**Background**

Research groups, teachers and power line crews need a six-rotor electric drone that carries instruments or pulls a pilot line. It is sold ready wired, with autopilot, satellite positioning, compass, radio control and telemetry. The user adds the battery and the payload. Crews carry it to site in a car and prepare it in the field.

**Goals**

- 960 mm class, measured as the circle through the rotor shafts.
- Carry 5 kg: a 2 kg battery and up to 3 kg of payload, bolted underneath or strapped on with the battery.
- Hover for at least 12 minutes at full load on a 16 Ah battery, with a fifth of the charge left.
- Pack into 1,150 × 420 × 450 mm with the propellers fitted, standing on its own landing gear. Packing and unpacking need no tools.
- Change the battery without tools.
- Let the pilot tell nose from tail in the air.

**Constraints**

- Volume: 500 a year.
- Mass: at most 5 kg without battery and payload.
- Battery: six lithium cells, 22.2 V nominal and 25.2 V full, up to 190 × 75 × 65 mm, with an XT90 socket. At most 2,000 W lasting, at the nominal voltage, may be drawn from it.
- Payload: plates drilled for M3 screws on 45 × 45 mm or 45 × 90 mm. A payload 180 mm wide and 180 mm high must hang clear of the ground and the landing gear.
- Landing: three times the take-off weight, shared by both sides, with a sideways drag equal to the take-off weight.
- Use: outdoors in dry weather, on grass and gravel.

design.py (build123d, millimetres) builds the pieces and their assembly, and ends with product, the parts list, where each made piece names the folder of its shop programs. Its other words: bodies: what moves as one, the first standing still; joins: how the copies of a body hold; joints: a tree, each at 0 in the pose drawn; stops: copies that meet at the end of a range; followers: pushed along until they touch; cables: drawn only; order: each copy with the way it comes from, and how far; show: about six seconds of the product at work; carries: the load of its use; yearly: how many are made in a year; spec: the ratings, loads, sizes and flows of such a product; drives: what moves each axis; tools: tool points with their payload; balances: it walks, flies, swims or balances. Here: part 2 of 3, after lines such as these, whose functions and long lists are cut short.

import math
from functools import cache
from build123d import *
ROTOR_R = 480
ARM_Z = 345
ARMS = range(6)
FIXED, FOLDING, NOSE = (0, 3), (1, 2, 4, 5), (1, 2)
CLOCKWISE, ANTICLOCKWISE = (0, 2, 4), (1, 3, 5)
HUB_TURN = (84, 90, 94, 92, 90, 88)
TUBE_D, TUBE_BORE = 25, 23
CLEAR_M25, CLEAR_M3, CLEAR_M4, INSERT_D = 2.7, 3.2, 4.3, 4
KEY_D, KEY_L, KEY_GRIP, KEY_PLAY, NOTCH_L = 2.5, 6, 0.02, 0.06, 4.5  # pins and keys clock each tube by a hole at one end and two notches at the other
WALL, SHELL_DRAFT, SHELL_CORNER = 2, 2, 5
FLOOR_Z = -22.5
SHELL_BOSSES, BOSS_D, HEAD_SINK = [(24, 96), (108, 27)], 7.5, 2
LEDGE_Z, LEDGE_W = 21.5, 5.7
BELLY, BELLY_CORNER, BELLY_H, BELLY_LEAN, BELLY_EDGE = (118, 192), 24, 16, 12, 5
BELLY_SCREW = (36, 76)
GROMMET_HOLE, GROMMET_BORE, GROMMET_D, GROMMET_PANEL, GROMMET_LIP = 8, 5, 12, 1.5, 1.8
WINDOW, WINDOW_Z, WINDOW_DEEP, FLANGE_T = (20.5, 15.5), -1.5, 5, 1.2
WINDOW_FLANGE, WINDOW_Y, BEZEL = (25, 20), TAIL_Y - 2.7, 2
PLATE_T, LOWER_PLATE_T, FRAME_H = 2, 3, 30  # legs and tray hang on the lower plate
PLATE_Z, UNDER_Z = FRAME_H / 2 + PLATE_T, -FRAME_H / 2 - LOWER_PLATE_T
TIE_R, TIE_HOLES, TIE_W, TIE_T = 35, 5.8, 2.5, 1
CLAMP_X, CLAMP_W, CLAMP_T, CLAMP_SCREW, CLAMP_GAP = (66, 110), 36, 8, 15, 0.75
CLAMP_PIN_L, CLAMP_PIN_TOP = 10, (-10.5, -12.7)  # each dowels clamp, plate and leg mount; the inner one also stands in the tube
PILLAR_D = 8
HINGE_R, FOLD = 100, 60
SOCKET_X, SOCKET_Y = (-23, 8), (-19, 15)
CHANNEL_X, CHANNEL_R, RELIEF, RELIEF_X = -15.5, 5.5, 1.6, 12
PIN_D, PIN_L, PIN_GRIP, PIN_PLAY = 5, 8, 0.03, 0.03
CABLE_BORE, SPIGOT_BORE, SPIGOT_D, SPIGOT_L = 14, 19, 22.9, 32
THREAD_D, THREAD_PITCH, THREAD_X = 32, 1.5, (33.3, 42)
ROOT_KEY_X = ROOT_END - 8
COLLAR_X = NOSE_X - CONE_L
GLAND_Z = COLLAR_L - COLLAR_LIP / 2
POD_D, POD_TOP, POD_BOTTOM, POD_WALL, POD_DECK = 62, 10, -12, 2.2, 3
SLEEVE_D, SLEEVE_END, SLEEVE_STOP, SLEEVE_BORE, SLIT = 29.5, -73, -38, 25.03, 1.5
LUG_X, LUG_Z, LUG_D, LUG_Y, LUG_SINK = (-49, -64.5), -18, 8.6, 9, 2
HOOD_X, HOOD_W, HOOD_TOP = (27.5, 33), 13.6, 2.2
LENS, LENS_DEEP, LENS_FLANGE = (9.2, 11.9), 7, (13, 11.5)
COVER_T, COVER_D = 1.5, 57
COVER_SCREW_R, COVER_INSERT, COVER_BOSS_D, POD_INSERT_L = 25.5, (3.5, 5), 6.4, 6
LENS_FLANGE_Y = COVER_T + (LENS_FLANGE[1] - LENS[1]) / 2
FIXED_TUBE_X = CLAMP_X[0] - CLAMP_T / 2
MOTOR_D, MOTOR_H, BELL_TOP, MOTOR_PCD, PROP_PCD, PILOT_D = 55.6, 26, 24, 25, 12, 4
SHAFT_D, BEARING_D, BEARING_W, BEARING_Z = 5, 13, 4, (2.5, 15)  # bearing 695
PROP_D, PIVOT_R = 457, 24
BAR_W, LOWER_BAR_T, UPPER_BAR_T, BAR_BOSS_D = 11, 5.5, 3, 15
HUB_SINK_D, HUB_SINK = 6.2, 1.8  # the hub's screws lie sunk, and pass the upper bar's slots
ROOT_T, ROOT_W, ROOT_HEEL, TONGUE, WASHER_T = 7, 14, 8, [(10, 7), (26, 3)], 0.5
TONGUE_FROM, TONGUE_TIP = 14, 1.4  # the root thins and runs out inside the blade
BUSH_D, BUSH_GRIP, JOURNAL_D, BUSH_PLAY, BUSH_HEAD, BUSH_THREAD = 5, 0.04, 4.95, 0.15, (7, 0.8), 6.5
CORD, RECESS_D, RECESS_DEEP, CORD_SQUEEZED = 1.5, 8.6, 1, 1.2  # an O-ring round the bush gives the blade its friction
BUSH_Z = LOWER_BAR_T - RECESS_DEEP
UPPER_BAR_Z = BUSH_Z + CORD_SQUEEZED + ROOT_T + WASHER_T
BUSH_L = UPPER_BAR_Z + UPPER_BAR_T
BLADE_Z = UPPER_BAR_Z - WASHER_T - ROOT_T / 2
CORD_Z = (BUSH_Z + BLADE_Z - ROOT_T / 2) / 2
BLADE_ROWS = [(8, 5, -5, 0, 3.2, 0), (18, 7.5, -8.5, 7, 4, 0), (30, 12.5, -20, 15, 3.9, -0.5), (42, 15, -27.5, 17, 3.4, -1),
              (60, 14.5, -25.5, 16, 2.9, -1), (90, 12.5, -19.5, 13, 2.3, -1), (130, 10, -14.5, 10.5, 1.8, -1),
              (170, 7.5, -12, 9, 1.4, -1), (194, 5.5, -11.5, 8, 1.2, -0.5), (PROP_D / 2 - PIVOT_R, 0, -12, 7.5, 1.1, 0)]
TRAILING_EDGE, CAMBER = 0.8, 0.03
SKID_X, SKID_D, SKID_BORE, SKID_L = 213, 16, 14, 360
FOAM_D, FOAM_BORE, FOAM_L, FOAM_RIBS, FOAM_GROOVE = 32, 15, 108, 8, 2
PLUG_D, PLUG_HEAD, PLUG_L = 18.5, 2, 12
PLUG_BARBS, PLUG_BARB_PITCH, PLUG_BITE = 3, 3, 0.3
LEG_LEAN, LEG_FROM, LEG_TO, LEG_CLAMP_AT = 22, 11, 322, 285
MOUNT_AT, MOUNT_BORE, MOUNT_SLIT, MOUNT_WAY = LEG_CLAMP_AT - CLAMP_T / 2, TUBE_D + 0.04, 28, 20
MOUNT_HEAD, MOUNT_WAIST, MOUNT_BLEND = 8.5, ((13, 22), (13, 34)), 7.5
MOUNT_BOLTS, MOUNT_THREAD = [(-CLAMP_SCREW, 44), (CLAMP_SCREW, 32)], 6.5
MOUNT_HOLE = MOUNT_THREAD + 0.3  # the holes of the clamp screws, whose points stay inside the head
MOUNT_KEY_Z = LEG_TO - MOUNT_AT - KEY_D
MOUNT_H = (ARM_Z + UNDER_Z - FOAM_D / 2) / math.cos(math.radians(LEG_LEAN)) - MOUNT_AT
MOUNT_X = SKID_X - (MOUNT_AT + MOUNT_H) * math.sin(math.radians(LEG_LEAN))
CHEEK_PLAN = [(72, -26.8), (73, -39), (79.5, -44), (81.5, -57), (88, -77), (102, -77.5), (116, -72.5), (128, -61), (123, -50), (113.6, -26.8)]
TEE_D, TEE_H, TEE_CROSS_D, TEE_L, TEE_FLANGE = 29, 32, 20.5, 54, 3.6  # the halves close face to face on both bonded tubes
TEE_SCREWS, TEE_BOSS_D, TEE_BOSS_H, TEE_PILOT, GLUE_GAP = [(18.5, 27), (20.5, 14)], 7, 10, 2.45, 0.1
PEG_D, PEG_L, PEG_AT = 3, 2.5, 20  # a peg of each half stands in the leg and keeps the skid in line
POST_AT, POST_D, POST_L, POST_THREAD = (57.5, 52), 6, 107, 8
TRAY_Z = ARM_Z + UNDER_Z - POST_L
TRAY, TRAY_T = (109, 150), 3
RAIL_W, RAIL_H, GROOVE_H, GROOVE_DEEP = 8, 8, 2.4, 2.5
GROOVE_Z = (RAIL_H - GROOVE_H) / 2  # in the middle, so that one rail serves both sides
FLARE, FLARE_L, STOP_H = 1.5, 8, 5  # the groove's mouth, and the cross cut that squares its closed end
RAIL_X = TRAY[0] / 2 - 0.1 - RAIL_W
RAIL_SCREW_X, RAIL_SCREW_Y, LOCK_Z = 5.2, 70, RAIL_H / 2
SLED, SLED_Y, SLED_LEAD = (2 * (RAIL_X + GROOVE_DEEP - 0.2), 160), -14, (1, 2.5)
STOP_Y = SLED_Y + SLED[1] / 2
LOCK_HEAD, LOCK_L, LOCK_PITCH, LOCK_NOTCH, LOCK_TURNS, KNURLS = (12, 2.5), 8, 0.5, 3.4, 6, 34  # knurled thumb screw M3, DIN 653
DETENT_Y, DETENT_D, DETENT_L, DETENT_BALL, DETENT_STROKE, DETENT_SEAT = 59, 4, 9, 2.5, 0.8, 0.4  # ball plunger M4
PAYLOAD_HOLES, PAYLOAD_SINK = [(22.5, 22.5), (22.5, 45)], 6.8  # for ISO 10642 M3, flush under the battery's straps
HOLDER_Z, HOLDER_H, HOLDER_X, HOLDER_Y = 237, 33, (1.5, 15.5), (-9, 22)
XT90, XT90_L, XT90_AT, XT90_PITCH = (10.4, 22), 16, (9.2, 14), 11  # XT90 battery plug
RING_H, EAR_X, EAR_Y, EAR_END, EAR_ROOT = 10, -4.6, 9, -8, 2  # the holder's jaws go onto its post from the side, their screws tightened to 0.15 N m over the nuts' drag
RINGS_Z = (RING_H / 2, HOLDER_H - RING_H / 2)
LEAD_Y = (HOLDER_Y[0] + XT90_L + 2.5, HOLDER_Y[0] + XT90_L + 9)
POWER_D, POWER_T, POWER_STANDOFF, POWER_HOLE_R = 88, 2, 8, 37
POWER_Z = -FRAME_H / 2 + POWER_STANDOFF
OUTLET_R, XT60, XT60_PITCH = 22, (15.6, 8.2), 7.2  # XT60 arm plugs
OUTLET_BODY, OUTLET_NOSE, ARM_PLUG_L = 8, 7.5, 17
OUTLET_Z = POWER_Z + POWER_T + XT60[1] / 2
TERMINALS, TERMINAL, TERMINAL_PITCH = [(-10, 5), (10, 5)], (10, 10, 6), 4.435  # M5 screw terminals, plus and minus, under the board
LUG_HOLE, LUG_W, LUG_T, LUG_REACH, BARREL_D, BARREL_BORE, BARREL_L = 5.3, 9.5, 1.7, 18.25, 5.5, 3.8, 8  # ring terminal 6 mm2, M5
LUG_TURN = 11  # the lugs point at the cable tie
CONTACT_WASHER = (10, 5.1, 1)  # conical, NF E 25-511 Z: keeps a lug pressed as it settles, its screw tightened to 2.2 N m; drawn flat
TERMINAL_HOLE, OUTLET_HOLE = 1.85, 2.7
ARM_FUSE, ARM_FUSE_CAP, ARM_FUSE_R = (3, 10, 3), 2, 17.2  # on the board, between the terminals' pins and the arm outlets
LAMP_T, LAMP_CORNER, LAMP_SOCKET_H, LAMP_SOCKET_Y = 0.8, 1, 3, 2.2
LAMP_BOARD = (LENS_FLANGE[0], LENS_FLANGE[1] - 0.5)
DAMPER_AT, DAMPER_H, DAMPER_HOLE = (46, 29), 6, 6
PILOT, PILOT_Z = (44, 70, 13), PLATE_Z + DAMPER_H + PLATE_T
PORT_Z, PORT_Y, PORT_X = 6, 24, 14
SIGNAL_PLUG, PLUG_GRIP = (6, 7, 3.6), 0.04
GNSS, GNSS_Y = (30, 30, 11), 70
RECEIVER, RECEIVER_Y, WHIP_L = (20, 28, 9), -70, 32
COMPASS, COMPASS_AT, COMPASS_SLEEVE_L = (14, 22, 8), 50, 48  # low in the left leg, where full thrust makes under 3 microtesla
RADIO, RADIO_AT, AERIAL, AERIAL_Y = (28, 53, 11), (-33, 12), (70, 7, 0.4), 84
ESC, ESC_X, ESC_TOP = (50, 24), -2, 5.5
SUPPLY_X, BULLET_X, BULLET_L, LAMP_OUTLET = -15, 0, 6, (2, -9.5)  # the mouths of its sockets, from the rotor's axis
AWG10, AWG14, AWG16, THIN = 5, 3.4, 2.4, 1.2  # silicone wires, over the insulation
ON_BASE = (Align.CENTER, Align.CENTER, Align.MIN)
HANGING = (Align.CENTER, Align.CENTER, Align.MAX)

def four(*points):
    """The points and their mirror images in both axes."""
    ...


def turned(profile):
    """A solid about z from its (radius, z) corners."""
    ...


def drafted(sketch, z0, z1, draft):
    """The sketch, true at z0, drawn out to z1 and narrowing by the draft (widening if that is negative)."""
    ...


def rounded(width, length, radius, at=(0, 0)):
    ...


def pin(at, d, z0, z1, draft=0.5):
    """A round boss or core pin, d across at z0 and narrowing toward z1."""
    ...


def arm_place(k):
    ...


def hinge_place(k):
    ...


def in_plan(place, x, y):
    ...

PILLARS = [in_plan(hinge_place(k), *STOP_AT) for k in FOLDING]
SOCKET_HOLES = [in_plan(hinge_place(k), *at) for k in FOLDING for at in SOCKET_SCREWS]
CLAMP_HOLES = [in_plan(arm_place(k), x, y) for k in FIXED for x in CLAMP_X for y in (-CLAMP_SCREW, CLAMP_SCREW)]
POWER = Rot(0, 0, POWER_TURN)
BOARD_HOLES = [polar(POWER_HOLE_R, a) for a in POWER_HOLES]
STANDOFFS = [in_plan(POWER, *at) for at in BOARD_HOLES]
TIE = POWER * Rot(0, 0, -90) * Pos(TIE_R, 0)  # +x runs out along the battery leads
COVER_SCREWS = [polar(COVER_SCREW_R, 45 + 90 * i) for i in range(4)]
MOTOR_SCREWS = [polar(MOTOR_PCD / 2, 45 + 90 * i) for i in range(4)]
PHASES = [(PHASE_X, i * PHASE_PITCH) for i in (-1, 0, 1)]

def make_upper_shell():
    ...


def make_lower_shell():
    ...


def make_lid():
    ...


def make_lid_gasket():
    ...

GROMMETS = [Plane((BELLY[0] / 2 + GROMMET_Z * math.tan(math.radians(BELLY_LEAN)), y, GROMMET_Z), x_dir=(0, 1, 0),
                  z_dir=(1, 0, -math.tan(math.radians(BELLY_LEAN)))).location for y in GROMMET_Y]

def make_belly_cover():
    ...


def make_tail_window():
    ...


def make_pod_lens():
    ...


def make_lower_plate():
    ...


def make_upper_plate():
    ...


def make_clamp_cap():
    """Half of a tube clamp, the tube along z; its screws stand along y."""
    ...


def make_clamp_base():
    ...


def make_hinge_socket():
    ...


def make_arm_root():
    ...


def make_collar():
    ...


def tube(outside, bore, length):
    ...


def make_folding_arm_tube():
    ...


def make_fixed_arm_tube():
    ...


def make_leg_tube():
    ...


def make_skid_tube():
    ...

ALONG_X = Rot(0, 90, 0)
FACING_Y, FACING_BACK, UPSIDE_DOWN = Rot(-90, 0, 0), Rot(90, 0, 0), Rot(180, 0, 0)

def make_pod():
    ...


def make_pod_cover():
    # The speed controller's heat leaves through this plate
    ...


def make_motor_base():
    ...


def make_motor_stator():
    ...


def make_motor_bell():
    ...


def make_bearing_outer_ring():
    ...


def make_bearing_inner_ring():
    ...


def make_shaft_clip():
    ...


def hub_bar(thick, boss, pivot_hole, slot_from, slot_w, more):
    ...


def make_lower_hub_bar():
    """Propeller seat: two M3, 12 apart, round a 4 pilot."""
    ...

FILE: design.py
@cache
def make_upper_hub_bar(pivot_hole=BUSH_D):
    return hub_bar(UPPER_BAR_T, BAR_BOSS_D - 1, pivot_hole, (PROP_PCD - HUB_SINK_D) / 2, HUB_SINK_D, [(0, 3)])


BUSH_OUTSIDE = [(JOURNAL_D / 2 - 0.3, BUSH_L), (JOURNAL_D / 2, BUSH_L - 0.3), (JOURNAL_D / 2, BUSH_Z), ((BUSH_D + BUSH_GRIP) / 2, BUSH_Z - 0.4),
                ((BUSH_D + BUSH_GRIP) / 2, BUSH_HEAD[1]), (BUSH_HEAD[0] / 2, BUSH_HEAD[1]), (BUSH_HEAD[0] / 2, 0)]


@cache
def make_pivot_bush():
    with BuildPart() as bush:
        add(turned([(0, BUSH_L), *BUSH_OUTSIDE, (0, 0)]))
        with Locations((0, 0, BUSH_L)):
            Hole(1.5, BUSH_THREAD + 1.5)  # M3
    return bush.part


def chord_point(row, share, above=0):
    """A point of a blade section: share runs from the leading edge (0) to the trailing edge (1)."""
    x, lead, trail, pitch, _, z = row
    y = lead + (trail - lead) * share
    return Vector(x, y, z + y * math.tan(math.radians(pitch)) + 4 * CAMBER * (lead - trail) * share * (1 - share) + above)


def airfoil(row):
    def half(s):
        form = 2.969 * math.sqrt(s) - 1.26 * s - 3.516 * s ** 2 + 2.843 * s ** 3 - 1.036 * s ** 4  # NACA four-digit thickness
        return (row[4] - 0.3 * TRAILING_EDGE) / 2 * form + TRAILING_EDGE / 2 * s
    shares = [(1 - math.cos(math.pi * i / 8)) / 2 for i in range(9)]
    points = [chord_point(row, s, half(s)) for s in shares[:0:-1]] + [chord_point(row, s, -half(s)) for s in shares]
    return Wire([Edge.make_spline(points, parameters=list(range(len(points)))), Edge.make_line(points[-1], points[0])])


@cache
def make_anticlockwise_blade():
    with BuildPart() as blade:
        with BuildSketch():  # the flat root
            heel = ROOT_W / 2 - ROOT_HEEL
            with Locations((heel, 0)):
                Circle(ROOT_W / 2)
            Polygon((heel, -ROOT_W / 2), *[(x, -y) for x, y in TONGUE], *reversed(TONGUE), (heel, ROOT_W / 2), align=None)
        extrude(amount=ROOT_T / 2, both=True)
        with BuildSketch(Plane.XZ):
            upper = [(-ROOT_W, ROOT_T / 2), (TONGUE_FROM, ROOT_T / 2), (TONGUE[-1][0], TONGUE_TIP / 2)]
            Polygon(*[(x, -z) for x, z in upper], *reversed(upper), align=None)
        extrude(amount=ROOT_W, both=True, mode=Mode.INTERSECT)
        add(Solid.make_loft([airfoil(row) for row in BLADE_ROWS]))
        Cylinder((JOURNAL_D + BUSH_PLAY) / 2, ROOT_T, mode=Mode.SUBTRACT)
    return blade.part


@cache
def make_clockwise_blade():
    with BuildPart() as blade:
        add(make_anticlockwise_blade())
        mirror(about=Plane.XZ, mode=Mode.REPLACE)
    return blade.part


# ---------------------------------------------------------------- landing gear

MOUNT_TOP = Pos(0, 0, MOUNT_H) * Rot(0, LEG_LEAN, 0)  # the face that lies under the load plate


MOUNT_HEAD_X = (CLAMP_X[0] - CLAMP_T / 2 - MOUNT_X, CLAMP_X[1] + CLAMP_T / 2 - MOUNT_X)
MOUNT_CLAMP = [(x, LEG_CLAMP_AT - MOUNT_AT) for x in (-CLAMP_SCREW, CLAMP_SCREW)]


def on_mount(x, z):
    """A point of the mount's outline from its place under the load plate."""
    p = (MOUNT_TOP * Pos(x, 0, z)).position
    return p.X, p.Z


@cache
def make_leg_mount():
    (x0, x1), ear, waist = MOUNT_HEAD_X, CLAMP_W / 2, FRAME_H / 2
    with BuildPart() as mount:
        with BuildSketch(Plane.XZ) as outline:
            Polygon((-ear, 0), (ear, 0), (ear, CLAMP_T), *[(waist, z) for z in MOUNT_WAIST[0]], on_mount(x1, -MOUNT_HEAD), on_mount(x1, 0),
                    on_mount(x0, 0), on_mount(x0, -MOUNT_HEAD), *[(-waist, z) for z in reversed(MOUNT_WAIST[1])], (-ear, CLAMP_T), align=None)
            fillet([v for v in outline.vertices() if abs(abs(v.X) - waist) < 0.01], MOUNT_BLEND)
        extrude(amount=CLAMP_W / 2, both=True)
        with Locations(*[MOUNT_TOP * Pos(0, side * (waist + ear) / 2, -MOUNT_HEAD) for side in (1, -1)]):  # the cheeks lie below the head
            Box(3 * CLAMP_W, ear - waist, 2 * MOUNT_H, align=HANGING, mode=Mode.SUBTRACT)
        add(turned([(0, 0), (MOUNT_BORE / 2 + 0.4, 0), (MOUNT_BORE / 2, 0.4), (MOUNT_BORE / 2, LEG_TO - MOUNT_AT), (MOUNT_WAY / 2, LEG_TO - MOUNT_AT),
                    (MOUNT_WAY / 2, 2 * MOUNT_H), (0, 2 * MOUNT_H)]), mode=Mode.SUBTRACT)
        Box(2 * CLAMP_W, SLIT, MOUNT_SLIT, align=ON_BASE, mode=Mode.SUBTRACT)
        for points, d, y0, y1 in ((MOUNT_CLAMP, CLEAR_M3, 0, waist), (MOUNT_CLAMP, 3, -waist, 0), ([(0, MOUNT_KEY_Z)], KEY_D - KEY_GRIP, 0, waist),
                                  (MOUNT_BOLTS, 3, waist - MOUNT_THREAD - 2, waist), (MOUNT_BOLTS, 3, -waist, MOUNT_THREAD + 2 - waist)):
            with BuildSketch(Plane.XZ.offset(-y1)):
                with Locations(*points):
                    Circle(d / 2)
            extrude(amount=y1 - y0, mode=Mode.SUBTRACT)
        for x in CLAMP_X:
            with Locations(*[MOUNT_TOP * Pos(x - MOUNT_X, y) for y in (-CLAMP_SCREW, CLAMP_SCREW)]):
                Cylinder(1.5, MOUNT_HOLE, align=HANGING, mode=Mode.SUBTRACT)  # M3
            with Locations(MOUNT_TOP * Pos(x - MOUNT_X, 0)):
                Cylinder(KEY_D / 2 + 0.05, MOUNT_THREAD - 1, align=HANGING, mode=Mode.SUBTRACT)
    return mount.part


LEG_PLACE = Pos(SKID_X, 0, FOAM_D / 2) * Rot(0, -LEG_LEAN, 0)
CHEEK_SCREWS = [(x, MOUNT_AT + z) for x, z in MOUNT_BOLTS + MOUNT_CLAMP]


@cache
def make_leg_cheek():
    holes = [(LEG_PLACE * Pos(x, 0, z)).position for x, z in CHEEK_SCREWS]
    with BuildPart() as cheek:
        with BuildSketch() as plan:
            Polygon(*CHEEK_PLAN, align=None)
            fillet([v for v in plan.vertices() if v.Y < -30], 6)
            fillet([v for v in plan.vertices() if v.Y > -30], 2)
            with Locations(*[(p.X, p.Z - ARM_Z) for p in holes]):
                Circle(CLEAR_M3 / 2, mode=Mode.SUBTRACT)
        extrude(amount=PLATE_T)
    return cheek.part


def tee_body(inset=0):
    """Both tubes of the tee, the leg along y and the skid along x, as a solid or as the room for the tubes."""
    leg, skid = (TEE_D / 2, TEE_CROSS_D / 2) if not inset else ((TUBE_D + GLUE_GAP) / 2, (SKID_D + GLUE_GAP) / 2)
    with BuildPart() as body:
        add(turned([(0, 0), (skid - 2, 0), (skid - 1.5, 4), (leg, LEG_FROM - (0 if inset else 1)), (leg, TEE_H + 1), (0, TEE_H + 1)]).moved(FACING_Y))
        Cylinder(skid, TEE_L + 2, rotation=(0, 90, 0))
    return body.part


@cache
def make_tee_half():
    with BuildSketch() as flange:
        Polygon((-TEE_L / 2, 0), (TEE_L / 2, 0), (22, TEE_H), (-22, TEE_H), align=None)
        fillet([v for v in flange.vertices() if v.Y > 1], 3)
    with BuildPart() as half:
        add(tee_body())
        add(drafted(flange.sketch, 0, TEE_FLANGE, 2))
        add([pin((-x, y), TEE_BOSS_D, 0, TEE_BOSS_H, 1) for x, y in TEE_SCREWS])  # take the other half's screws
        add(drafted(rounded(TEE_L, TEE_H + TEE_D / 2, 0.5, (0, TEE_H / 2 - TEE_D / 4)), 0, TEE_D, 1), mode=Mode.INTERSECT)
        add(tee_body(1), mode=Mode.SUBTRACT)
        add(pin((0, PEG_AT), PEG_D, TUBE_D / 2 + 0.5, TUBE_D / 2 - PEG_L))
        add([pin((-x, y), TEE_PILOT, TEE_BOSS_H, 0) for x, y in TEE_SCREWS], mode=Mode.SUBTRACT)
        with Locations(*TEE_SCREWS):
            Cylinder(CLEAR_M3 / 2, 2 * TEE_FLANGE, mode=Mode.SUBTRACT)
    return half.part


COMPASS_SEAT = Pos(COMPASS[2] / 2, 0, COMPASS_AT - LEG_FROM) * Rot(-90, 0, 0) * Rot(0, -90, 0)  # its socket looks up the leg


@cache
def make_compass_sleeve():
    """Bonded in the foot of the left leg, and clocked by the tee's pegs"""
    r, floor = (TUBE_BORE - 0.2) / 2, COMPASS_AT - LEG_FROM - COMPASS[1] / 2
    with BuildPart() as sleeve:
        add(turned([(r - 1.5, 0), (r, 0), (r, COMPASS_SLEEVE_L - 0.8), (r - 0.8, COMPASS_SLEEVE_L), (0, COMPASS_SLEEVE_L), (0, floor - 2), (r - 1.5, floor - 2)]))
        with BuildSketch(Plane.XY.offset(floor)):
            RectangleRounded(COMPASS[2] + 0.2, COMPASS[0] + 0.2, 0.1)
        extrude(amount=COMPASS[1], mode=Mode.SUBTRACT)
        with Locations((0, 0, PEG_AT - LEG_FROM)):
            Cylinder(PEG_D / 2 + 0.1, TUBE_D, rotation=(0, 90, 0), mode=Mode.SUBTRACT)
    return sleeve.part


@cache
def make_foam_sleeve():
    r, rib = FOAM_D / 2, FOAM_L / FOAM_RIBS
    outside = []
    for i in range(FOAM_RIBS):
        z = i * rib
        outside += [(r - (FOAM_GROOVE if i else 1), z + (0.3 if i else 0)), (r, z + 1.3), (r, z + rib - 1.3)]
        outside += [(r - FOAM_GROOVE, z + rib - 0.3)] if i < FOAM_RIBS - 1 else [(r - 1, FOAM_L)]
    return turned([(FOAM_BORE / 2, 0), *outside, (FOAM_BORE / 2, FOAM_L)])


@cache
def make_skid_plug():
    r = SKID_BORE / 2
    barbs = [(r + proud, -1.5 - i * PLUG_BARB_PITCH - along) for i in range(PLUG_BARBS) for proud, along in ((0, 0), (PLUG_BITE, 0.5), (0, 2.5))]
    return turned([(0, PLUG_HEAD), (PLUG_D / 2 - 0.8, PLUG_HEAD), (PLUG_D / 2, PLUG_HEAD - 0.8), (PLUG_D / 2, 0), (r, 0),
                   *barbs, (r - 0.6, -PLUG_L), (r - 2, -PLUG_L), (r - 2.2, 0), (0, 0)])


# ---------------------------------------------------------------- battery tray

@cache
def make_tray_post():
    with BuildPart() as post:
        Cylinder(POST_D / 2, POST_L, align=ON_BASE)
        chamfer(post.edges().filter_by(GeomType.CIRCLE), 0.3)
        with Locations(Pos(0, 0, POST_L), UPSIDE_DOWN):
            Hole(1.5, POST_THREAD + 2)  # M3
    return post.part


RAIL_SCREWS = four((RAIL_X + RAIL_SCREW_X, RAIL_SCREW_Y))


@cache
def make_tray_base():
    with BuildPart() as base:
        with BuildSketch() as plan:
            Rectangle(*TRAY)
            with Locations((0, POST_AT[1]), (0, -POST_AT[1])):
                SlotCenterToCenter(2 * POST_AT[0], POST_D + 2)
            fillet([v for v in plan.vertices() if abs(abs(v.X) - TRAY[0] / 2) < 0.01], 2)
            with Locations((TRAY[0] / 2 + 1, 0), (-TRAY[0] / 2 - 1, 0)):  # room for the lock screws' heads
                RectangleRounded(4, LOCK_HEAD[0] + 2, 1.5, mode=Mode.SUBTRACT)
            with Locations(*four(POST_AT)):
                Circle(CLEAR_M3 / 2, mode=Mode.SUBTRACT)
            with Locations(*RAIL_SCREWS):
                Circle(CLEAR_M25 / 2, mode=Mode.SUBTRACT)
            RectangleRounded(18, 100, 8, mode=Mode.SUBTRACT)
            with Locations((19, 0), (-19, 0)):
                SlotOverall(12, 5, rotation=90, mode=Mode.SUBTRACT)
        extrude(amount=TRAY_T)
        with Locations(*[(x, y, TRAY_T) for x, y in four(*PAYLOAD_HOLES)]):
            CounterSinkHole(CLEAR_M3 / 2, PAYLOAD_SINK / 2, TRAY_T, 90)
    return base.part


def rail_groove(past=0):
    """Along the rail and about its middle height: flared toward the tail, closed toward the nose."""
    mouth, half = -TRAY[1] / 2, GROOVE_H / 2
    upper = [(STOP_Y - half, half), (mouth + FLARE_L, half), (mouth - past, half + FLARE * (1 + past / FLARE_L))]
    with BuildSketch() as groove:
        Polygon(*upper, *[(y, -z) for y, z in reversed(upper)], align=None)
        with Locations((STOP_Y - half, 0)):
            SlotOverall(STOP_H, GROOVE_H, rotation=90)
    return groove.sketch


@cache
def make_tray_rail():
    with BuildPart() as rail:
        Box(RAIL_W, TRAY[1], RAIL_H, align=(Align.MIN, Align.CENTER, Align.MIN))
        with BuildSketch(Plane.YZ.shift_origin((0, 0, LOCK_Z))):
            add(rail_groove())
        extrude(amount=GROOVE_DEEP, mode=Mode.SUBTRACT)
        with Locations((RAIL_SCREW_X, RAIL_SCREW_Y, RAIL_H), (RAIL_SCREW_X, -RAIL_SCREW_Y, RAIL_H)):
            Hole(1.25, RAIL_H)  # M2.5
        for y, d in ((0, 3), (DETENT_Y, DETENT_D)):  # M3 for the lock screw, M4 for the ball plunger
            with Locations(Plane.YZ.offset(RAIL_W).location * Pos(y, LOCK_Z)):
                Hole(d / 2, RAIL_W)
    return rail.part


@cache
def make_battery_plate():
    with BuildPart() as plate:
        with BuildSketch() as plan:
            side = [(SLED[0] / 2, STOP_Y - SLED[1]), (SLED[0] / 2, STOP_Y - SLED_LEAD[1]), (SLED[0] / 2 - SLED_LEAD[0], STOP_Y)]
            Polygon(*side, *[(-x, y) for x, y in reversed(side)], align=None)
            fillet(plan.vertices().group_by(Axis.Y)[0], 12)
            with Locations((0, -4.5)):
                with GridLocations(43, 58, 2, 2):
                    RectangleRounded(22, 37, 8, mode=Mode.SUBTRACT)
                with GridLocations(85, 70, 2, 2):  # for the battery straps
                    SlotOverall(22, 3, rotation=90, mode=Mode.SUBTRACT)
            with Locations((18, -81), (-18, -81)):
                SlotOverall(25, 7, mode=Mode.SUBTRACT)
            with Locations((SLED[0] / 2, 0), (-SLED[0] / 2, 0)):  # the lock screws' tips stand in these notches
                SlotOverall(8.5, LOCK_NOTCH, mode=Mode.SUBTRACT)
            seat = DETENT_BALL / 2 + 0.15
            with Locations(*[(side * (SLED[0] / 2 - DETENT_SEAT + seat), DETENT_Y) for side in (1, -1)]):  # the balls click in at the stop
                Circle(seat, mode=Mode.SUBTRACT)
        extrude(amount=PLATE_T)
    return plate.part


def xt_outline(width, height):
    """The keyed section of an XT plug: two corners are cut off, on the side of the minus pin."""
    with BuildSketch() as section:
        Rectangle(width, height)
        chamfer(section.vertices().group_by(Axis.Y)[0], width * 0.28)
    return section.sketch


XT90_PLACE = Pos(XT90_AT[0], HOLDER_Y[0] - 2, XT90_AT[1]) * FACING_BACK


@cache
def make_plug_holder():
    (x0, x1), (y0, y1) = HOLDER_X, HOLDER_Y
    with BuildPart() as holder:
        with BuildSketch() as block:
            add(rounded(x1 - x0, y1 - y0, 1.5, ((x0 + x1) / 2, (y0 + y1) / 2)))
        extrude(amount=HOLDER_H)
        for z in RINGS_Z:
            with BuildSketch(Plane.XY.offset(z)) as jaws:
                add(block.sketch)
                add(rounded(POST_D - EAR_END, 2 * EAR_Y, 1, ((POST_D + EAR_END) / 2, 0)))
                fillet([v for v in jaws.vertices() if abs(v.X - x0) < 0.01 and abs(v.Y - EAR_Y) < 0.01], EAR_ROOT)
            extrude(amount=RING_H / 2, both=True)
            with Locations((EAR_X, 0, z)):
                Cylinder(CLEAR_M25 / 2 + 0.05, 3 * EAR_Y, rotation=(90, 0, 0), mode=Mode.SUBTRACT)
        with BuildSketch():
            with Locations((EAR_END / 2, 0)):
                SlotCenterToCenter(-EAR_END, POST_D + 0.04)
        extrude(amount=HOLDER_H, mode=Mode.SUBTRACT)
        with BuildSketch(Plane(XT90_PLACE)):
            add(xt_outline(XT90[0] + 0.2, XT90[1] + 0.2))
        extrude(amount=-XT90_L, mode=Mode.SUBTRACT)
        with BuildSketch(Plane.XY.offset(4)):  # well for the solder tabs and the leads
            add(rounded(7, 13.5, 1, (XT90_AT[0], sum(LEAD_Y) / 2)))
        extrude(amount=HOLDER_H, mode=Mode.SUBTRACT)
        with Locations((XT90_AT[0], y0 + XT90_L - 2, XT90_AT[1])):
            Box(7, 6, XT90[1] - 4, mode=Mode.SUBTRACT)
        with Locations((XT90_AT[0], y1, XT90_AT[1] - 2)):  # the lower lead leaves at the back
            Box(7, 6, 14, mode=Mode.SUBTRACT)
    return holder.part


def make_battery_plug():
    with BuildPart() as plug:
        with BuildSketch():
            add(xt_outline(*XT90))
        extrude(amount=-XT90_L)
        with BuildSketch():
            add(xt_outline(XT90[0] - 2, XT90[1] - 2))
        extrude(amount=-11, mode=Mode.SUBTRACT)
        for side, y in zip((1, -1), LEAD_Y):
            with Locations((0, side * XT90_PITCH / 2, -1.5)):
                Cylinder(2.25, y - HOLDER_Y[0] + 2.5, align=HANGING)
                Cylinder(1.2, 7, align=HANGING, mode=Mode.SUBTRACT)
    return plug.part


# ---------------------------------------------------------------- boards and avionics

@cache
def make_power_board():
    with BuildPart() as board:
        with BuildSketch():
            Circle(POWER_D / 2)
            with Locations(*BOARD_HOLES):
                Circle(CLEAR_M3 / 2, mode=Mode.SUBTRACT)
            with Locations(*TERMINALS):
                with GridLocations(TERMINAL_PITCH, TERMINAL_PITCH, 3, 3):
                    Circle(TERMINAL_HOLE / 2, mode=Mode.SUBTRACT)
                Circle(LUG_HOLE / 2, mode=Mode.SUBTRACT)
            with Locations(*[in_plan(arm_place(k), OUTLET_R, side * XT60_PITCH / 2) for k in ARMS for side in (1, -1)]):
                Circle(OUTLET_HOLE / 2, mode=Mode.SUBTRACT)
        extrude(amount=POWER_T)
    return board.part


def make_battery_terminal():
    with BuildPart() as terminal:
        Box(*TERMINAL, align=ON_BASE)
        Cylinder(2.5, TERMINAL[2], align=ON_BASE, mode=Mode.SUBTRACT)  # M5
    return terminal.part


def make_battery_lug():
    """Its palm lies on z = 0, and the lead leaves along +x."""
    barrel = Plane.YZ.offset(LUG_REACH - BARREL_L).shift_origin((LUG_REACH - BARREL_L, 0, BARREL_D / 2))
    with BuildPart() as lug:
        with BuildSketch():
            Circle(LUG_W / 2)
            Rectangle(LUG_W / 2 + 0.3, LUG_W, align=(Align.MIN, Align.CENTER))
            Circle(LUG_HOLE / 2, mode=Mode.SUBTRACT)
        extrude(amount=LUG_T)
        with BuildSketch(Plane.YZ.offset(LUG_W / 2 + 0.3)):
            with Locations((0, LUG_T / 2)):
                RectangleRounded(LUG_W, LUG_T, 0.2 * LUG_T)
        with BuildSketch(barrel):
            RectangleRounded(BARREL_D, BARREL_D, BARREL_D / 2 - 0.02)
        loft()
        with BuildSketch(barrel):
            Circle(BARREL_D / 2)
            Circle(BARREL_BORE / 2, mode=Mode.SUBTRACT)
        extrude(amount=BARREL_L)
    return lug.part


def lamp_board(size):
    with BuildPart() as board:
        with BuildSketch():
            RectangleRounded(*size, LAMP_CORNER)
        extrude(amount=LAMP_T)
    return board.part


def make_lamp_board():
    return lamp_board(LAMP_BOARD)


def make_status_board():
    return lamp_board(WINDOW_FLANGE)


def make_arm_outlet():
    """XT60PW-F, lying on the board; its legs stand on the origin."""
    with BuildPart() as outlet:
        with BuildSketch(Plane.YZ.offset(-2)):
            with Locations((0, XT60[1] / 2)):
                add(xt_outline(*reversed(XT60)), rotation=-90)
        extrude(amount=OUTLET_BODY + 2)
        with BuildSketch(Plane.YZ.offset(OUTLET_BODY)):
            with Locations((0, XT60[1] / 2)):
                add(xt_outline(XT60[1] - 2, XT60[0] - 2), rotation=-90)
        extrude(amount=OUTLET_NOSE)
    return outlet.part


def make_arm_fuse():
    wide, long, high = ARM_FUSE
    with BuildPart() as fuse:
        with Locations((0, 0, high / 2)):
            Box(wide - 0.3, long - 1, high - 0.3)
        with Locations((0, (long - ARM_FUSE_CAP) / 2, 0), (0, (ARM_FUSE_CAP - long) / 2, 0)):  # soldered end caps
            Box(wide, ARM_FUSE_CAP, high, align=ON_BASE)
    return fuse.part


def make_arm_plug():
    with BuildPart() as plug:
        with BuildSketch(Plane.YZ):
            add(xt_outline(XT60[1] - 0.2, XT60[0]), rotation=-90)
        extrude(amount=ARM_PLUG_L)
        with BuildSketch(Plane.YZ):
            add(xt_outline(XT60[1] - 2 - PLUG_GRIP, XT60[0] - 2 - PLUG_GRIP), rotation=-90)
        extrude(amount=OUTLET_NOSE, mode=Mode.SUBTRACT)
    return plug.part


def make_speed_controller():
    with BuildPart() as esc:
        add(drafted(rounded(*ESC, 5), 0, 2, 0))  # heat plate
        add(drafted(rounded(ESC[0] - 8, ESC[1] - 4, 1), 2, 4, 0))  # transistors
        add(drafted(rounded(*ESC, 5), 4, ESC_TOP, 0))
        with Locations(*[(BULLET_X - BULLET_L / 2 - ESC_X, y, ESC_TOP + 2) for _, y in PHASES]):  # 3.5 mm bullet sockets
            Cylinder(2.2, BULLET_L, rotation=(0, 90, 0))
        with Locations((-10, 9.3, ESC_TOP + 2.3), (-10, -9.3, ESC_TOP + 2.3)):  # capacitors
            Cylinder(2.5, 15, rotation=(0, 90, 0))
        with Locations((SUPPLY_X + 2.5 - ESC_X, 0, ESC_TOP)):  # sockets of the supply and the signal
            Box(5, 12, 6, align=ON_BASE)
        with Locations((LAMP_OUTLET[0] - 2 - ESC_X, LAMP_OUTLET[1], ESC_TOP)):  # socket of the lamp
            Box(4, 4, 4, align=ON_BASE)
    return esc.part

@cache
def make_controller_plate():
    with BuildPart() as plate:
        with BuildSketch() as plan:
            Rectangle(PILOT[0], PILOT[1])
            with Locations((0, DAMPER_AT[1]), (0, -DAMPER_AT[1])):
                SlotCenterToCenter(2 * DAMPER_AT[0], 12)
            fillet([v for v in plan.vertices() if abs(v.X) < DAMPER_AT[0] - 1 and abs(v.Y) < DAMPER_AT[1]], 5)
            with Locations(*four(DAMPER_AT)):
                Circle(DAMPER_HOLE / 2, mode=Mode.SUBTRACT)
        extrude(amount=PLATE_T)
    return plate.part


def make_damper():
    neck, top = DAMPER_HOLE / 2, DAMPER_H + PLATE_T
    return turned([(1.5, -PLATE_T - 1.5), (4, -PLATE_T - 1.5), (4.5, -PLATE_T), (neck, -PLATE_T), (neck, 0), (4.5, 0), (5.5, 2), (5.5, DAMPER_H - 2),
                   (4.5, DAMPER_H), (neck, DAMPER_H), (neck, top), (4.5, top), (4, top + 1.5), (1.5, top + 1.5)])


def port(x, y, z, bearing):
    """A socket in a unit's side; +x points out of it."""
    return Pos(x, y, z) * Rot(0, 0, bearing)


ESC_PORTS = [port(s * PILOT[0] / 2, y, PORT_Z, 90 - 90 * s) for s, y in ((1, 0), (1, PORT_Y), (-1, PORT_Y), (-1, 0), (-1, -PORT_Y), (1, -PORT_Y))]
GNSS_PORT, RADIO_PORT = (port(x, PILOT[1] / 2, PORT_Z, 90) for x in (0, -PORT_X))
RECEIVER_PORT, STATUS_PORT = (port(x, -PILOT[1] / 2, PORT_Z, -90) for x in (0, -PORT_X))
POWER_PORT, COMPASS_PORT = (port(s * PILOT[0] / 2, -s * PORT_Y / 2, PORT_Z, 90 - 90 * s) for s in (1, -1))
PILOT_PORTS = [*ESC_PORTS, GNSS_PORT, RADIO_PORT, RECEIVER_PORT, POWER_PORT, STATUS_PORT, COMPASS_PORT]


def unit_port(size):
    return port(0, -size[1] / 2, size[2] - 3.5, -90)


def cased_unit(size, ports):
    with BuildPart() as unit:
        add(drafted(rounded(size[0], size[1], 2), 0, size[2], 0))
        chamfer(unit.faces().sort_by(Axis.Z)[-1].edges(), 0.8)
        with Locations(*ports):
            Box(*SIGNAL_PLUG, mode=Mode.SUBTRACT)
    return unit.part


def make_flight_controller():
    return cased_unit(PILOT, PILOT_PORTS)


def make_satellite_receiver():
    return cased_unit(GNSS, [unit_port(GNSS)])


def make_control_receiver():
    with BuildPart() as receiver:
        add(cased_unit(RECEIVER, [unit_port(RECEIVER)]))
        for side in (1, -1):  # two whip aerials, square to each other, under the plastic lid
            with Locations(Plane((side * (RECEIVER[0] / 2 - 1.5), -6, RECEIVER[2] - 2.5), z_dir=(side, 1, 0.25))):
                Cylinder(THIN / 2, WHIP_L, align=ON_BASE)
    return receiver.part


def make_compass():
    return cased_unit(COMPASS, [unit_port(COMPASS)])


def make_radio_aerial():
    with BuildPart() as aerial:
        with BuildSketch():
            RectangleRounded(*AERIAL[:2], 1)
        extrude(amount=AERIAL[2])
    return aerial.part


def make_telemetry_radio():
    return cased_unit(RADIO, [unit_port(RADIO)])


def make_signal_plug():
    with BuildPart() as plug:
        Box(SIGNAL_PLUG[0], SIGNAL_PLUG[1] + PLUG_GRIP, SIGNAL_PLUG[2] + PLUG_GRIP)
        with Locations((SIGNAL_PLUG[0] / 4 + 0.25, 0, SIGNAL_PLUG[2] / 2)):  # latch
            Box(SIGNAL_PLUG[0] / 2 - 0.5, 3, 1.2)
    return plug.part


# ---------------------------------------------------------------- standard parts

def socket_screw(profile, d, length, key):
    with BuildPart() as screw:
        add(turned([(0, -length), (d * 0.39, -length), (d / 2, d * 0.12 - length), (d / 2, 0), *profile, (0, profile[-1][1])]))
        with BuildSketch(Plane.XY.offset(profile[-1][1])):
            RegularPolygon(key / 2, 6, major_radius=False)
        extrude(amount=-0.6 * profile[-1][1], mode=Mode.SUBTRACT)
    return screw.part


@cache
def button_screw(d, length):
    head, high, key = {2.5: (4.7, 1.4, 1.5), 3: (5.7, 1.65, 2), 4: (7.6, 2.2, 2.5), 5: (9.5, 2.75, 3)}[d]
    return socket_screw([(head / 2, 0), (head / 2, 0.15 * high), (0.44 * head, 0.45 * high), (0.34 * head, 0.8 * high), (0.23 * head, high)], d, length, key)


@cache
def cap_screw(d, length):
    head, key = {2.5: (4.5, 2), 3: (5.5, 2.5)}[d]
    return socket_screw([(head / 2, 0), (head / 2, 0.9 * d), (0.45 * head, d)], d, length, key)


@cache
def tapping_screw(d, length):
    head, high = {2.9: (5.5, 2.4)}[d]
    with BuildPart() as screw:
        add(turned([(0, -length), (0.1 * d, -length), (d / 2, 0.8 * d - length), (d / 2, 0), (head / 2, 0), (head / 2, 0.58 * high), (head / 3, high), (0, high)]))
        with Locations((0, 0, high)):
            Box(d, 0.5, 2, mode=Mode.SUBTRACT)
            Box(0.5, d, 2, mode=Mode.SUBTRACT)
    return screw.part


def hexagon(flats, bore, length):
    with BuildPart() as piece:
        with BuildSketch():
            RegularPolygon(flats / 2, 6, major_radius=False)
            Circle(bore / 2, mode=Mode.SUBTRACT)
        extrude(amount=length)
    return piece.part


@cache
def insert(length, d=3):
    return turned([(d / 2, 0), (d / 2 + 0.5, 0), (d / 2 + 0.5, -length), (d / 2, -length)])


@cache
def dowel(d, length):
    r, c = d / 2, d / 10
    return turned([(0, 0), (r - c, 0), (r, c), (r, length - c), (r - c, length), (0, length)])


@cache
def make_lock_screw():
    head, high = LOCK_HEAD
    with BuildPart() as screw:
        add(turned([(0, -LOCK_L), (1.2, -LOCK_L), (1.5, 0.3 - LOCK_L), (1.5, 0), (head / 2 - 0.3, 0), (head / 2, 0.3), (head / 2, high - 0.3),
                    (head / 2 - 0.3, high), (0, high)]))
        with BuildSketch():
            with PolarLocations(head / 2, KNURLS):
                Rectangle(0.6, 0.6, rotation=45)
        extrude(amount=high, mode=Mode.SUBTRACT)
    return screw.part


@cache
def make_detent_body():
    """Its nose lies on z = 0, where the ball stands out toward +z."""
    r = DETENT_BALL / 2
    lip = 0.12 * r
    mouth = math.sqrt(r * r - (r - DETENT_STROKE - lip) ** 2) + 0.02
    with BuildPart() as body:
        Cylinder(DETENT_D / 2, DETENT_L, align=HANGING)
        chamfer(body.edges().filter_by(GeomType.CIRCLE), 0.08 * DETENT_D)
        Cylinder(mouth, lip, align=HANGING, mode=Mode.SUBTRACT)  # rolled in, keeps the ball
        with Locations((0, 0, -lip)):
            Cylinder(r + 0.05, 0.6 * DETENT_L, align=HANGING, mode=Mode.SUBTRACT)  # room for the spring
        with Locations((0, 0, -DETENT_L)):
            Box(2 * DETENT_D, 0.6, 0.7, align=ON_BASE, mode=Mode.SUBTRACT)
    return body.part


@cache
def make_detent_ball():
    with BuildPart() as ball:
        with Locations((0, 0, DETENT_STROKE - DETENT_BALL / 2)):
            Sphere(DETENT_BALL / 2)
    return ball.part


@cache
def o_ring(bore):
    with BuildPart() as ring:
        Torus((bore + CORD) / 2, CORD / 2)
    return ring.part


def make_holder_nut():
    with BuildPart() as nut:
        add(hexagon(5, 2.5, 2))
        add(turned([(1.25, 2), (2.35, 2), (2, 2.75), (1.25, 2.75)]))  # holds the nylon ring
    return nut.part


def make_cable_tie():
    """Drawn shut through the lower plate, whose top is z = 0, and round both battery leads, which run along x."""
    high = LOWER_PLATE_T + AWG10
    with BuildPart() as tie:
        with BuildSketch(Plane.YZ):
            for skin, mode in ((TIE_T, Mode.ADD), (0, Mode.SUBTRACT)):
                with Locations((0, -high / 2)):
                    RectangleRounded(2 * AWG10 + 2 * skin, high + 2 * skin, 0.6 + skin, mode=mode)
        extrude(amount=TIE_W / 2, both=True)
        with Locations((0, 0, -high - TIE_T / 2)):
            Box(4.5, 4.5, 3.5, align=HANGING)
    return tie.part


def make_cable_bush():
    r, long = CABLE_BORE / 2, CHANNEL_X - SOCKET_X[0]
    return turned([(r - 0.5, -1), (r + 1, -1), (r + 1, 0), (r + 0.02, 0), (r + 0.02, long), (r - 0.5, long), (r - 1, long - 0.5), (r - 1, -0.5)])


def make_grommet():
    with BuildPart() as grommet:
        with Locations((0, 0, GROMMET_LIP / 2), (0, 0, -GROMMET_PANEL - GROMMET_LIP / 2)):
            Cylinder(GROMMET_D / 2, GROMMET_LIP)
        fillet(grommet.edges().filter_by(GeomType.CIRCLE), 0.4 * GROMMET_LIP)
        Cylinder(GROMMET_HOLE / 2, GROMMET_PANEL, align=HANGING)
        Cylinder(GROMMET_BORE / 2, GROMMET_D, mode=Mode.SUBTRACT)
    return grommet.part


# ---------------------------------------------------------------- places

BODY = Pos(0, 0, ARM_Z)
ARM = [BODY * arm_place(k) for k in ARMS]
HINGE = [BODY * hinge_place(k) for k in FOLDING]
POD = [arm * Pos(ROTOR_R, 0, 0) for arm in ARM]
MOTOR = [pod * Pos(0, 0, POD_TOP) for pod in POD]
BELL = [motor * Rot(0, 0, turn) for motor, turn in zip(MOTOR, HUB_TURN)]
HUB = [bell * Pos(0, 0, MOTOR_H) for bell in BELL]
PIVOT = [[hub * Rot(0, 0, turn) * Pos(PIVOT_R, 0, 0) for turn in (0, 180)] for hub in HUB]
PIVOTS = [pivot for pair in PIVOT for pivot in pair]
LEG = [arm_place(k) * LEG_PLACE for k in FIXED]
LENS_PLACE = Plane((HOOD_X[0], 0, POD_BOTTOM + LENS[1] / 2), x_dir=(0, 1, 0), z_dir=(1, 0, 0)).location
LAMP_PLACE = LENS_PLACE * Pos(0, LENS_FLANGE_Y, -FLANGE_T - LAMP_T)
WINDOW_PLACE = BODY * Pos(0, -WINDOW_Y, WINDOW_Z) * FACING_BACK
CLAMPS = [ARM[k] * Plane((x, 0, 0), x_dir=(0, 1, 0), z_dir=(1, 0, 0)).location for k in FIXED for x in CLAMP_X]
TEE = [leg * Plane((0, 0, 0), x_dir=(0, 1, 0), z_dir=(1, 0, 0)).location for leg in LEG]
TEE_HALVES = [tee * turn for tee in TEE for turn in (Rot(), Rot(0, 180, 0))]
SKID_ENDS = [leg * turn for leg in LEG for turn in (FACING_Y, FACING_BACK)]
RAILS = [Pos(0, 0, TRAY_Z + LOCK_Z) * Rot(0, turn, 0) * Pos(RAIL_X, 0, -LOCK_Z) for turn in (0, 180)]
LOCKS = [rail * Pos(RAIL_W, 0, LOCK_Z) * ALONG_X for rail in RAILS]
DETENTS = [rail * Pos(GROOVE_DEEP, DETENT_Y, LOCK_Z) * Rot(0, -90, 0) for rail in RAILS]
BALL_OUT = RAIL_X + GROOVE_DEEP - SLED[0] / 2 + DETENT_SEAT  # as it rests in the plate's seat
HOLDER = Pos(POST_AT[0], -POST_AT[1], HOLDER_Z)
POWER_PLACE = BODY * Pos(0, 0, POWER_Z) * POWER
TERMINAL_PLACES = [POWER_PLACE * Pos(*at) * Rot(0, 0, -90) * UPSIDE_DOWN for at in TERMINALS]
LUGS = [place * Pos(0, 0, TERMINAL[2]) * Rot(0, 0, side * LUG_TURN) for place, side in zip(TERMINAL_PLACES, (-1, 1))]
COMPASS_PLACE = LEG[1] * Pos(0, 0, LEG_FROM) * COMPASS_SEAT
AERIAL_PLACE = BODY * Pos(0, AERIAL_Y, FLOOR_Z - BELLY_H + WALL)
PILOT_PLACE = BODY * Pos(0, 0, PILOT_Z)
GNSS_PLACE = BODY * Pos(0, GNSS_Y, PLATE_Z)
RECEIVER_PLACE = BODY * Pos(0, RECEIVER_Y, PLATE_Z) * Rot(0, 0, 180)
RADIO_PLACE = BODY * Pos(*RADIO_AT, UNDER_Z) * UPSIDE_DOWN
PORTS = [*[PILOT_PLACE * p for p in PILOT_PORTS], GNSS_PLACE * unit_port(GNSS), RECEIVER_PLACE * unit_port(RECEIVER), RADIO_PLACE * unit_port(RADIO),
         COMPASS_PLACE * unit_port(COMPASS)]
ARM_ROOTS = [ARM[k] * Pos(HINGE_R, 0, 0) for k in FOLDING]


def above(z, points):
    return [BODY * Pos(x, y, z) for x, y in points]


def below(z, points):
    return [place * UPSIDE_DOWN for place in above(z, points)]


if __name__ == "__main__":
    m3x6, m3x8, m3x25 = (button_screw(3, length) for length in (6, 8, 25))
    washer, shim, key = tube(7, CLEAR_M3, WASHER_T), tube(10, BUSH_D + 0.06, WASHER_T), dowel(KEY_D, KEY_L)
    outer_ring, inner_ring, clip = make_bearing_outer_ring(), make_bearing_inner_ring(), make_shaft_clip()
    signal_plug, esc = make_signal_plug(), make_speed_controller()
    assembly = Compound(children=[
        BODY * Pos(0, 0, UNDER_Z) * make_lower_plate(),  # Lower plate-1
        BODY * Pos(0, 0, FRAME_H / 2) * make_upper_plate(),  # Upper plate-1
        BODY * make_upper_shell(),  # Upper shell-1
        BODY * make_lower_shell(),  # Lower shell-1
        BODY * make_lid(),  # Lid-1
        BODY * Pos(0, 0, LEDGE_Z) * make_lid_gasket(),  # Lid gasket-1
        BODY * Pos(0, 0, FLOOR_Z) * make_belly_cover(),  # Belly cover-1
        *[BODY * Pos(0, 0, FLOOR_Z) * place * make_grommet() for place in GROMMETS],  # Grommet
        BODY * Pos(0, 0, -FRAME_H / 2) * TIE * make_cable_tie(),  # Cable tie-1
        WINDOW_PLACE * make_tail_window(),  # Tail window-1
        WINDOW_PLACE * Pos(0, 0, -FLANGE_T - LAMP_T) * make_status_board(),  # Status board-1
        *[place * insert(4) for place in below(0, four(*SHELL_BOSSES))],  # Shell insert
        *[place * m3x25 for place in below(FLOOR_Z + HEAD_SINK, four(*SHELL_BOSSES))],  # Shell screw
        *[place * insert(4) for place in below(FLOOR_Z, four(BELLY_SCREW))],  # Belly insert
        *[place * button_screw(3, 20) for place in below(FLOOR_Z - BELLY_H, four(BELLY_SCREW))],  # Belly screw
        *[place * tube(PILLAR_D, 4, FRAME_H) for place in above(-FRAME_H / 2, PILLARS)],  # Pillar
        *[place * button_screw(4, 14) for place in below(FLOOR_Z, PILLARS)],  # Floor screw
        *[place * button_screw(4, 8) for place in above(PLATE_Z, PILLARS)],  # Pillar screw
        *[place * m3x8 for place in above(PLATE_Z, SOCKET_HOLES)],  # Upper plate screw
        *[place * m3x8 for place in below(UNDER_Z, SOCKET_HOLES)],  # Lower plate screw
        *[place * Rot(0, 0, 180) * make_clamp_base() for place in CLAMPS],  # Clamp base
        *[place * make_clamp_cap() for place in CLAMPS],  # Clamp cap
        *[place * cap_screw(3, 40) for place in above(PLATE_Z, CLAMP_HOLES)],  # Clamp screw
        *[ARM[k] * Pos(x, 0, top - CLAMP_PIN_L) * dowel(KEY_D, CLAMP_PIN_L) for k in FIXED for x, top in zip(CLAMP_X, CLAMP_PIN_TOP)],  # Clamp pin
        *[ARM[k] * Pos(FIXED_TUBE_X, 0, 0) * ALONG_X * make_fixed_arm_tube() for k in FIXED],  # Fixed arm tube
        *[hinge * make_hinge_socket() for hinge in HINGE],  # Hinge socket
        *[hinge * Pos(SOCKET_X[0], 0, 0) * ALONG_X * make_cable_bush() for hinge in HINGE],  # Cable bush
        *[hinge * turn * Pos(0, 0, FRAME_H / 2 - PIN_L) * dowel(PIN_D, PIN_L) for hinge in HINGE for turn in (Rot(), UPSIDE_DOWN)],  # Hinge pin
        *[hinge * make_arm_root() for hinge in HINGE],  # Arm root
        *[root * Pos(THREAD_X[1], 0, 0) * ALONG_X * make_folding_arm_tube() for root in ARM_ROOTS],  # Folding arm tube
        *[root * Pos(ROOT_KEY_X, 0, 0.1 - TUBE_D / 2) * key for root in ARM_ROOTS],  # Root pin
        *[hinge * Pos(COLLAR_X + GLAND_Z, 0, 0) * ALONG_X * o_ring(TUBE_D) for hinge in HINGE],  # Collar ring
        *[hinge * Pos(COLLAR_X, 0, 0) * ALONG_X * make_collar() for hinge in HINGE],  # Collar
        *[POD[k] * make_pod() for k in ARMS if k in NOSE],  # Red pod
        *[POD[k] * make_pod() for k in ARMS if k not in NOSE],  # Black pod
        *[pod * Pos(x, -LUG_Y, LUG_Z) * FACING_BACK * insert(POD_INSERT_L) for pod in POD for x in LUG_X],  # Pod insert
        *[pod * Pos(x, LUG_Y - LUG_SINK, LUG_Z) * FACING_Y * button_screw(3, 16) for pod in POD for x in LUG_X],  # Pod screw
        *[pod * LENS_PLACE * make_pod_lens() for pod in POD],  # Pod lens
        *[pod * LAMP_PLACE * make_lamp_board() for pod in POD],  # Lamp board
        *[pod * Pos(ESC_X, 0, POD_BOTTOM + COVER_T) * esc for pod in POD],  # Speed controller
        *[pod * Pos(0, 0, POD_BOTTOM) * make_pod_cover() for pod in POD],  # Pod cover
        *[pod * Pos(*at, POD_TOP) * insert(COVER_INSERT[1], 2.5) for pod in POD for at in COVER_SCREWS],  # Cover insert
        *[pod * Pos(*at, POD_BOTTOM) * UPSIDE_DOWN * button_screw(2.5, 20) for pod in POD for at in COVER_SCREWS],  # Cover screw
        *[motor * make_motor_base() for motor in MOTOR],  # Motor base
        *[motor * make_motor_stator() for motor in MOTOR],  # Motor stator
        *[motor * Pos(0, 0, z) * outer_ring for motor in MOTOR for z in BEARING_Z],  # Motor bearing outer ring
        *[motor * Pos(0, 0, z) * inner_ring for motor in MOTOR for z in BEARING_Z],  # Motor bearing inner ring
        *[bell * make_motor_bell() for bell in BELL],  # Motor bell
        *[bell * Pos(0, 0, BEARING_Z[0] - 0.7) * clip for bell in BELL],  # Motor shaft clip
        *[motor * Pos(*at, -POD_DECK - WASHER_T) * washer for motor in MOTOR for at in MOTOR_SCREWS],  # Motor washer
        *[motor * Pos(*at, -POD_DECK - WASHER_T) * UPSIDE_DOWN * m3x8 for motor in MOTOR for at in MOTOR_SCREWS],  # Motor screw
        *[HUB[k] * make_lower_hub_bar() for k in ANTICLOCKWISE],  # Red lower hub bar
        *[HUB[k] * make_lower_hub_bar() for k in CLOCKWISE],  # Black lower hub bar
        *[HUB[k] * Pos(0, 0, UPPER_BAR_Z) * make_upper_hub_bar() for k in ANTICLOCKWISE],  # Red upper hub bar
        *[HUB[k] * Pos(0, 0, UPPER_BAR_Z) * make_upper_hub_bar() for k in CLOCKWISE],  # Black upper hub bar
        *[hub * Pos(side * PROP_PCD / 2, 0, LOWER_BAR_T - HUB_SINK) * m3x8 for hub in HUB for side in (1, -1)],  # Hub screw
        *[pivot * Pos(0, 0, BLADE_Z) * make_anticlockwise_blade() for k in ANTICLOCKWISE for pivot in PIVOT[k]],  # Anticlockwise blade
        *[pivot * Pos(0, 0, BLADE_Z) * make_clockwise_blade() for k in CLOCKWISE for pivot in PIVOT[k]],  # Clockwise blade
        *[pivot * make_pivot_bush() for pivot in PIVOTS],  # Pivot bush
        *[pivot * Pos(0, 0, CORD_Z) * o_ring(BUSH_D) for pivot in PIVOTS],  # Friction ring
        *[pivot * Pos(0, 0, UPPER_BAR_Z - WASHER_T) * shim for pivot in PIVOTS],  # Blade shim
        *[pivot * Pos(0, 0, BUSH_L) * washer for pivot in PIVOTS],  # Pivot washer
        *[pivot * Pos(0, 0, BUSH_L + WASHER_T) * cap_screw(3, 6) for pivot in PIVOTS],  # Pivot screw
        *[leg * Pos(0, 0, MOUNT_AT) * make_leg_mount() for leg in LEG],  # Leg mount
        *[leg * Pos(0, FRAME_H / 2 - 0.1, MOUNT_AT + MOUNT_KEY_Z) * FACING_BACK * key for leg in LEG],  # Leg pin
        *[place * m3x8 for place in above(-FRAME_H / 2, four(POST_AT))],  # Hanger screw
        *[ARM[k] * Pos(0, y, 0) * FACING_BACK * make_leg_cheek() for k in FIXED for y in (PLATE_Z, -FRAME_H / 2)],  # Leg cheek
        *[leg * Pos(x, PLATE_Z, z) * FACING_Y * m3x8 for leg in LEG for x, z in CHEEK_SCREWS[:2]],  # Cap cheek screw
        *[leg * Pos(x, -PLATE_Z, z) * FACING_BACK * m3x8 for leg in LEG for x, z in CHEEK_SCREWS],  # Base cheek screw
        *[leg * Pos(x, PLATE_Z, z) * FACING_Y * m3x25 for leg in LEG for x, z in CHEEK_SCREWS[2:]],  # Leg screw
        *[leg * Pos(0, 0, LEG_FROM) * make_leg_tube() for leg in LEG],  # Leg tube
        LEG[1] * Pos(0, 0, LEG_FROM) * make_compass_sleeve(),  # Compass sleeve-1
        COMPASS_PLACE * make_compass(),  # Compass-1
        *[half * make_tee_half() for half in TEE_HALVES],  # Tee half
        *[half * Pos(*at, TEE_FLANGE) * tapping_screw(2.9, 13) for half in TEE_HALVES for at in TEE_SCREWS],  # Tee screw
        *[leg * FACING_Y * Pos(0, 0, -SKID_L / 2) * make_skid_tube() for leg in LEG],  # Skid tube
        *[end * Pos(0, 0, SKID_L / 2 - FOAM_L) * make_foam_sleeve() for end in SKID_ENDS],  # Foam sleeve
        *[end * Pos(0, 0, SKID_L / 2) * make_skid_plug() for end in SKID_ENDS],  # Skid plug
        *[Pos(*at, TRAY_Z) * make_tray_post() for at in four(POST_AT)],  # Tray post
        Pos(0, 0, TRAY_Z - TRAY_T) * make_tray_base(),  # Tray base-1
        *[Pos(*at, TRAY_Z - TRAY_T) * UPSIDE_DOWN * m3x8 for at in four(POST_AT)],  # Tray screw
        *[rail * make_tray_rail() for rail in RAILS],  # Tray rail
        *[Pos(*at, TRAY_Z - TRAY_T) * UPSIDE_DOWN * button_screw(2.5, 8) for at in RAIL_SCREWS],  # Rail screw
        Pos(0, 0, TRAY_Z + GROOVE_Z) * make_battery_plate(),  # Battery plate-1
        *[place * make_lock_screw() for place in LOCKS],  # Lock screw
        *[place * make_detent_body() for place in DETENTS],  # Detent body
        *[place * Pos(0, 0, BALL_OUT - DETENT_STROKE) * make_detent_ball() for place in DETENTS],  # Detent ball
        HOLDER * make_plug_holder(),  # Plug holder-1
        HOLDER * XT90_PLACE * make_battery_plug(),  # Battery plug-1
        *[HOLDER * Pos(EAR_X, -EAR_Y, z) * FACING_BACK * cap_screw(2.5, 22) for z in RINGS_Z],  # Holder screw
        *[HOLDER * Pos(EAR_X, EAR_Y, z) * FACING_Y * make_holder_nut() for z in RINGS_Z],  # Holder nut
        *[place * hexagon(5.5, 3, POWER_STANDOFF) for place in above(-FRAME_H / 2, STANDOFFS)],  # Standoff
        *[place * m3x6 for place in below(UNDER_Z, STANDOFFS)],  # Standoff screw
        POWER_PLACE * make_power_board(),  # Power board-1
        *[place * make_battery_terminal() for place in TERMINAL_PLACES],  # Battery terminal
        *[place * make_battery_lug() for place in LUGS],  # Battery lug
        *[place * Pos(0, 0, LUG_T) * tube(*CONTACT_WASHER) for place in LUGS],  # Terminal washer
        *[place * Pos(0, 0, LUG_T + CONTACT_WASHER[2]) * button_screw(5, 8) for place in LUGS],  # Terminal screw
        *[place * m3x6 for place in above(POWER_Z + POWER_T, STANDOFFS)],  # Board screw
        *[arm * Pos(ARM_FUSE_R, 0, POWER_Z + POWER_T) * make_arm_fuse() for arm in ARM],  # Arm fuse
        *[arm * Pos(OUTLET_R, 0, POWER_Z + POWER_T) * make_arm_outlet() for arm in ARM],  # Arm outlet
        *[arm * Pos(OUTLET_R + OUTLET_BODY, 0, OUTLET_Z) * make_arm_plug() for arm in ARM],  # Arm plug
        *[place * make_damper() for place in above(PLATE_Z, four(DAMPER_AT))],  # Damper
        BODY * Pos(0, 0, PLATE_Z + DAMPER_H) * make_controller_plate(),  # Controller plate-1
        PILOT_PLACE * make_flight_controller(),  # Flight controller-1
        GNSS_PLACE * make_satellite_receiver(),  # Satellite receiver-1
        RECEIVER_PLACE * make_control_receiver(),  # Control receiver-1
        RADIO_PLACE * make_telemetry_radio(),  # Telemetry radio-1
        AERIAL_PLACE * make_radio_aerial(),  # Radio aerial-1
        *[place * signal_plug for place in PORTS],  # Signal plug
    ])


# ---------------------------------------------------------------- product

UP, DOWN = [0, 0, 1], [0, 0, -1]


def spot(place, x=0, y=0, z=0):
    return [round(v, 3) for v in (place * Pos(x, y, z)).position]


def way(place, x=0, y=0, z=0):
    return [round(v, 6) for v in ((place * Pos(x, y, z)).position - place.position).normalized()]


def some(name, index, each=1):
    """The copies of a piece that belong to one arm, leg or clamp."""
    return [f"{name}-{index * each + i + 1}" for i in range(each)]


def one(name, index):
    return some(name, index)[0]


def every(name, count):
    return some(name, 0, count)


def pod_of(k):
    kind = [j for j in ARMS if (j in NOSE) == (k in NOSE)]
    return one("Red pod" if k in NOSE else "Black pod", kind.index(k))


def tube_of(k):
    return one("Fixed arm tube", FIXED.index(k)) if k in FIXED else one("Folding arm tube", FOLDING.index(k))


def bar_of(k, which):
    return one(f"{'Black' if k in CLOCKWISE else 'Red'} {which} hub bar", k // 2)


def blades_of(k):
    return some("Clockwise blade" if k in CLOCKWISE else "Anticlockwise blade", k // 2, 2)


def carrier(k):
    return "frame" if k in FIXED else f"arm {k + 1}"


def motor_still(k):
    return [one("Motor base", k), one("Motor stator", k), *some("Motor bearing outer ring", k, 2)]


def motor_turning(k):
    return [one("Motor bell", k), one("Motor shaft clip", k), *some("Motor bearing inner ring", k, 2)]
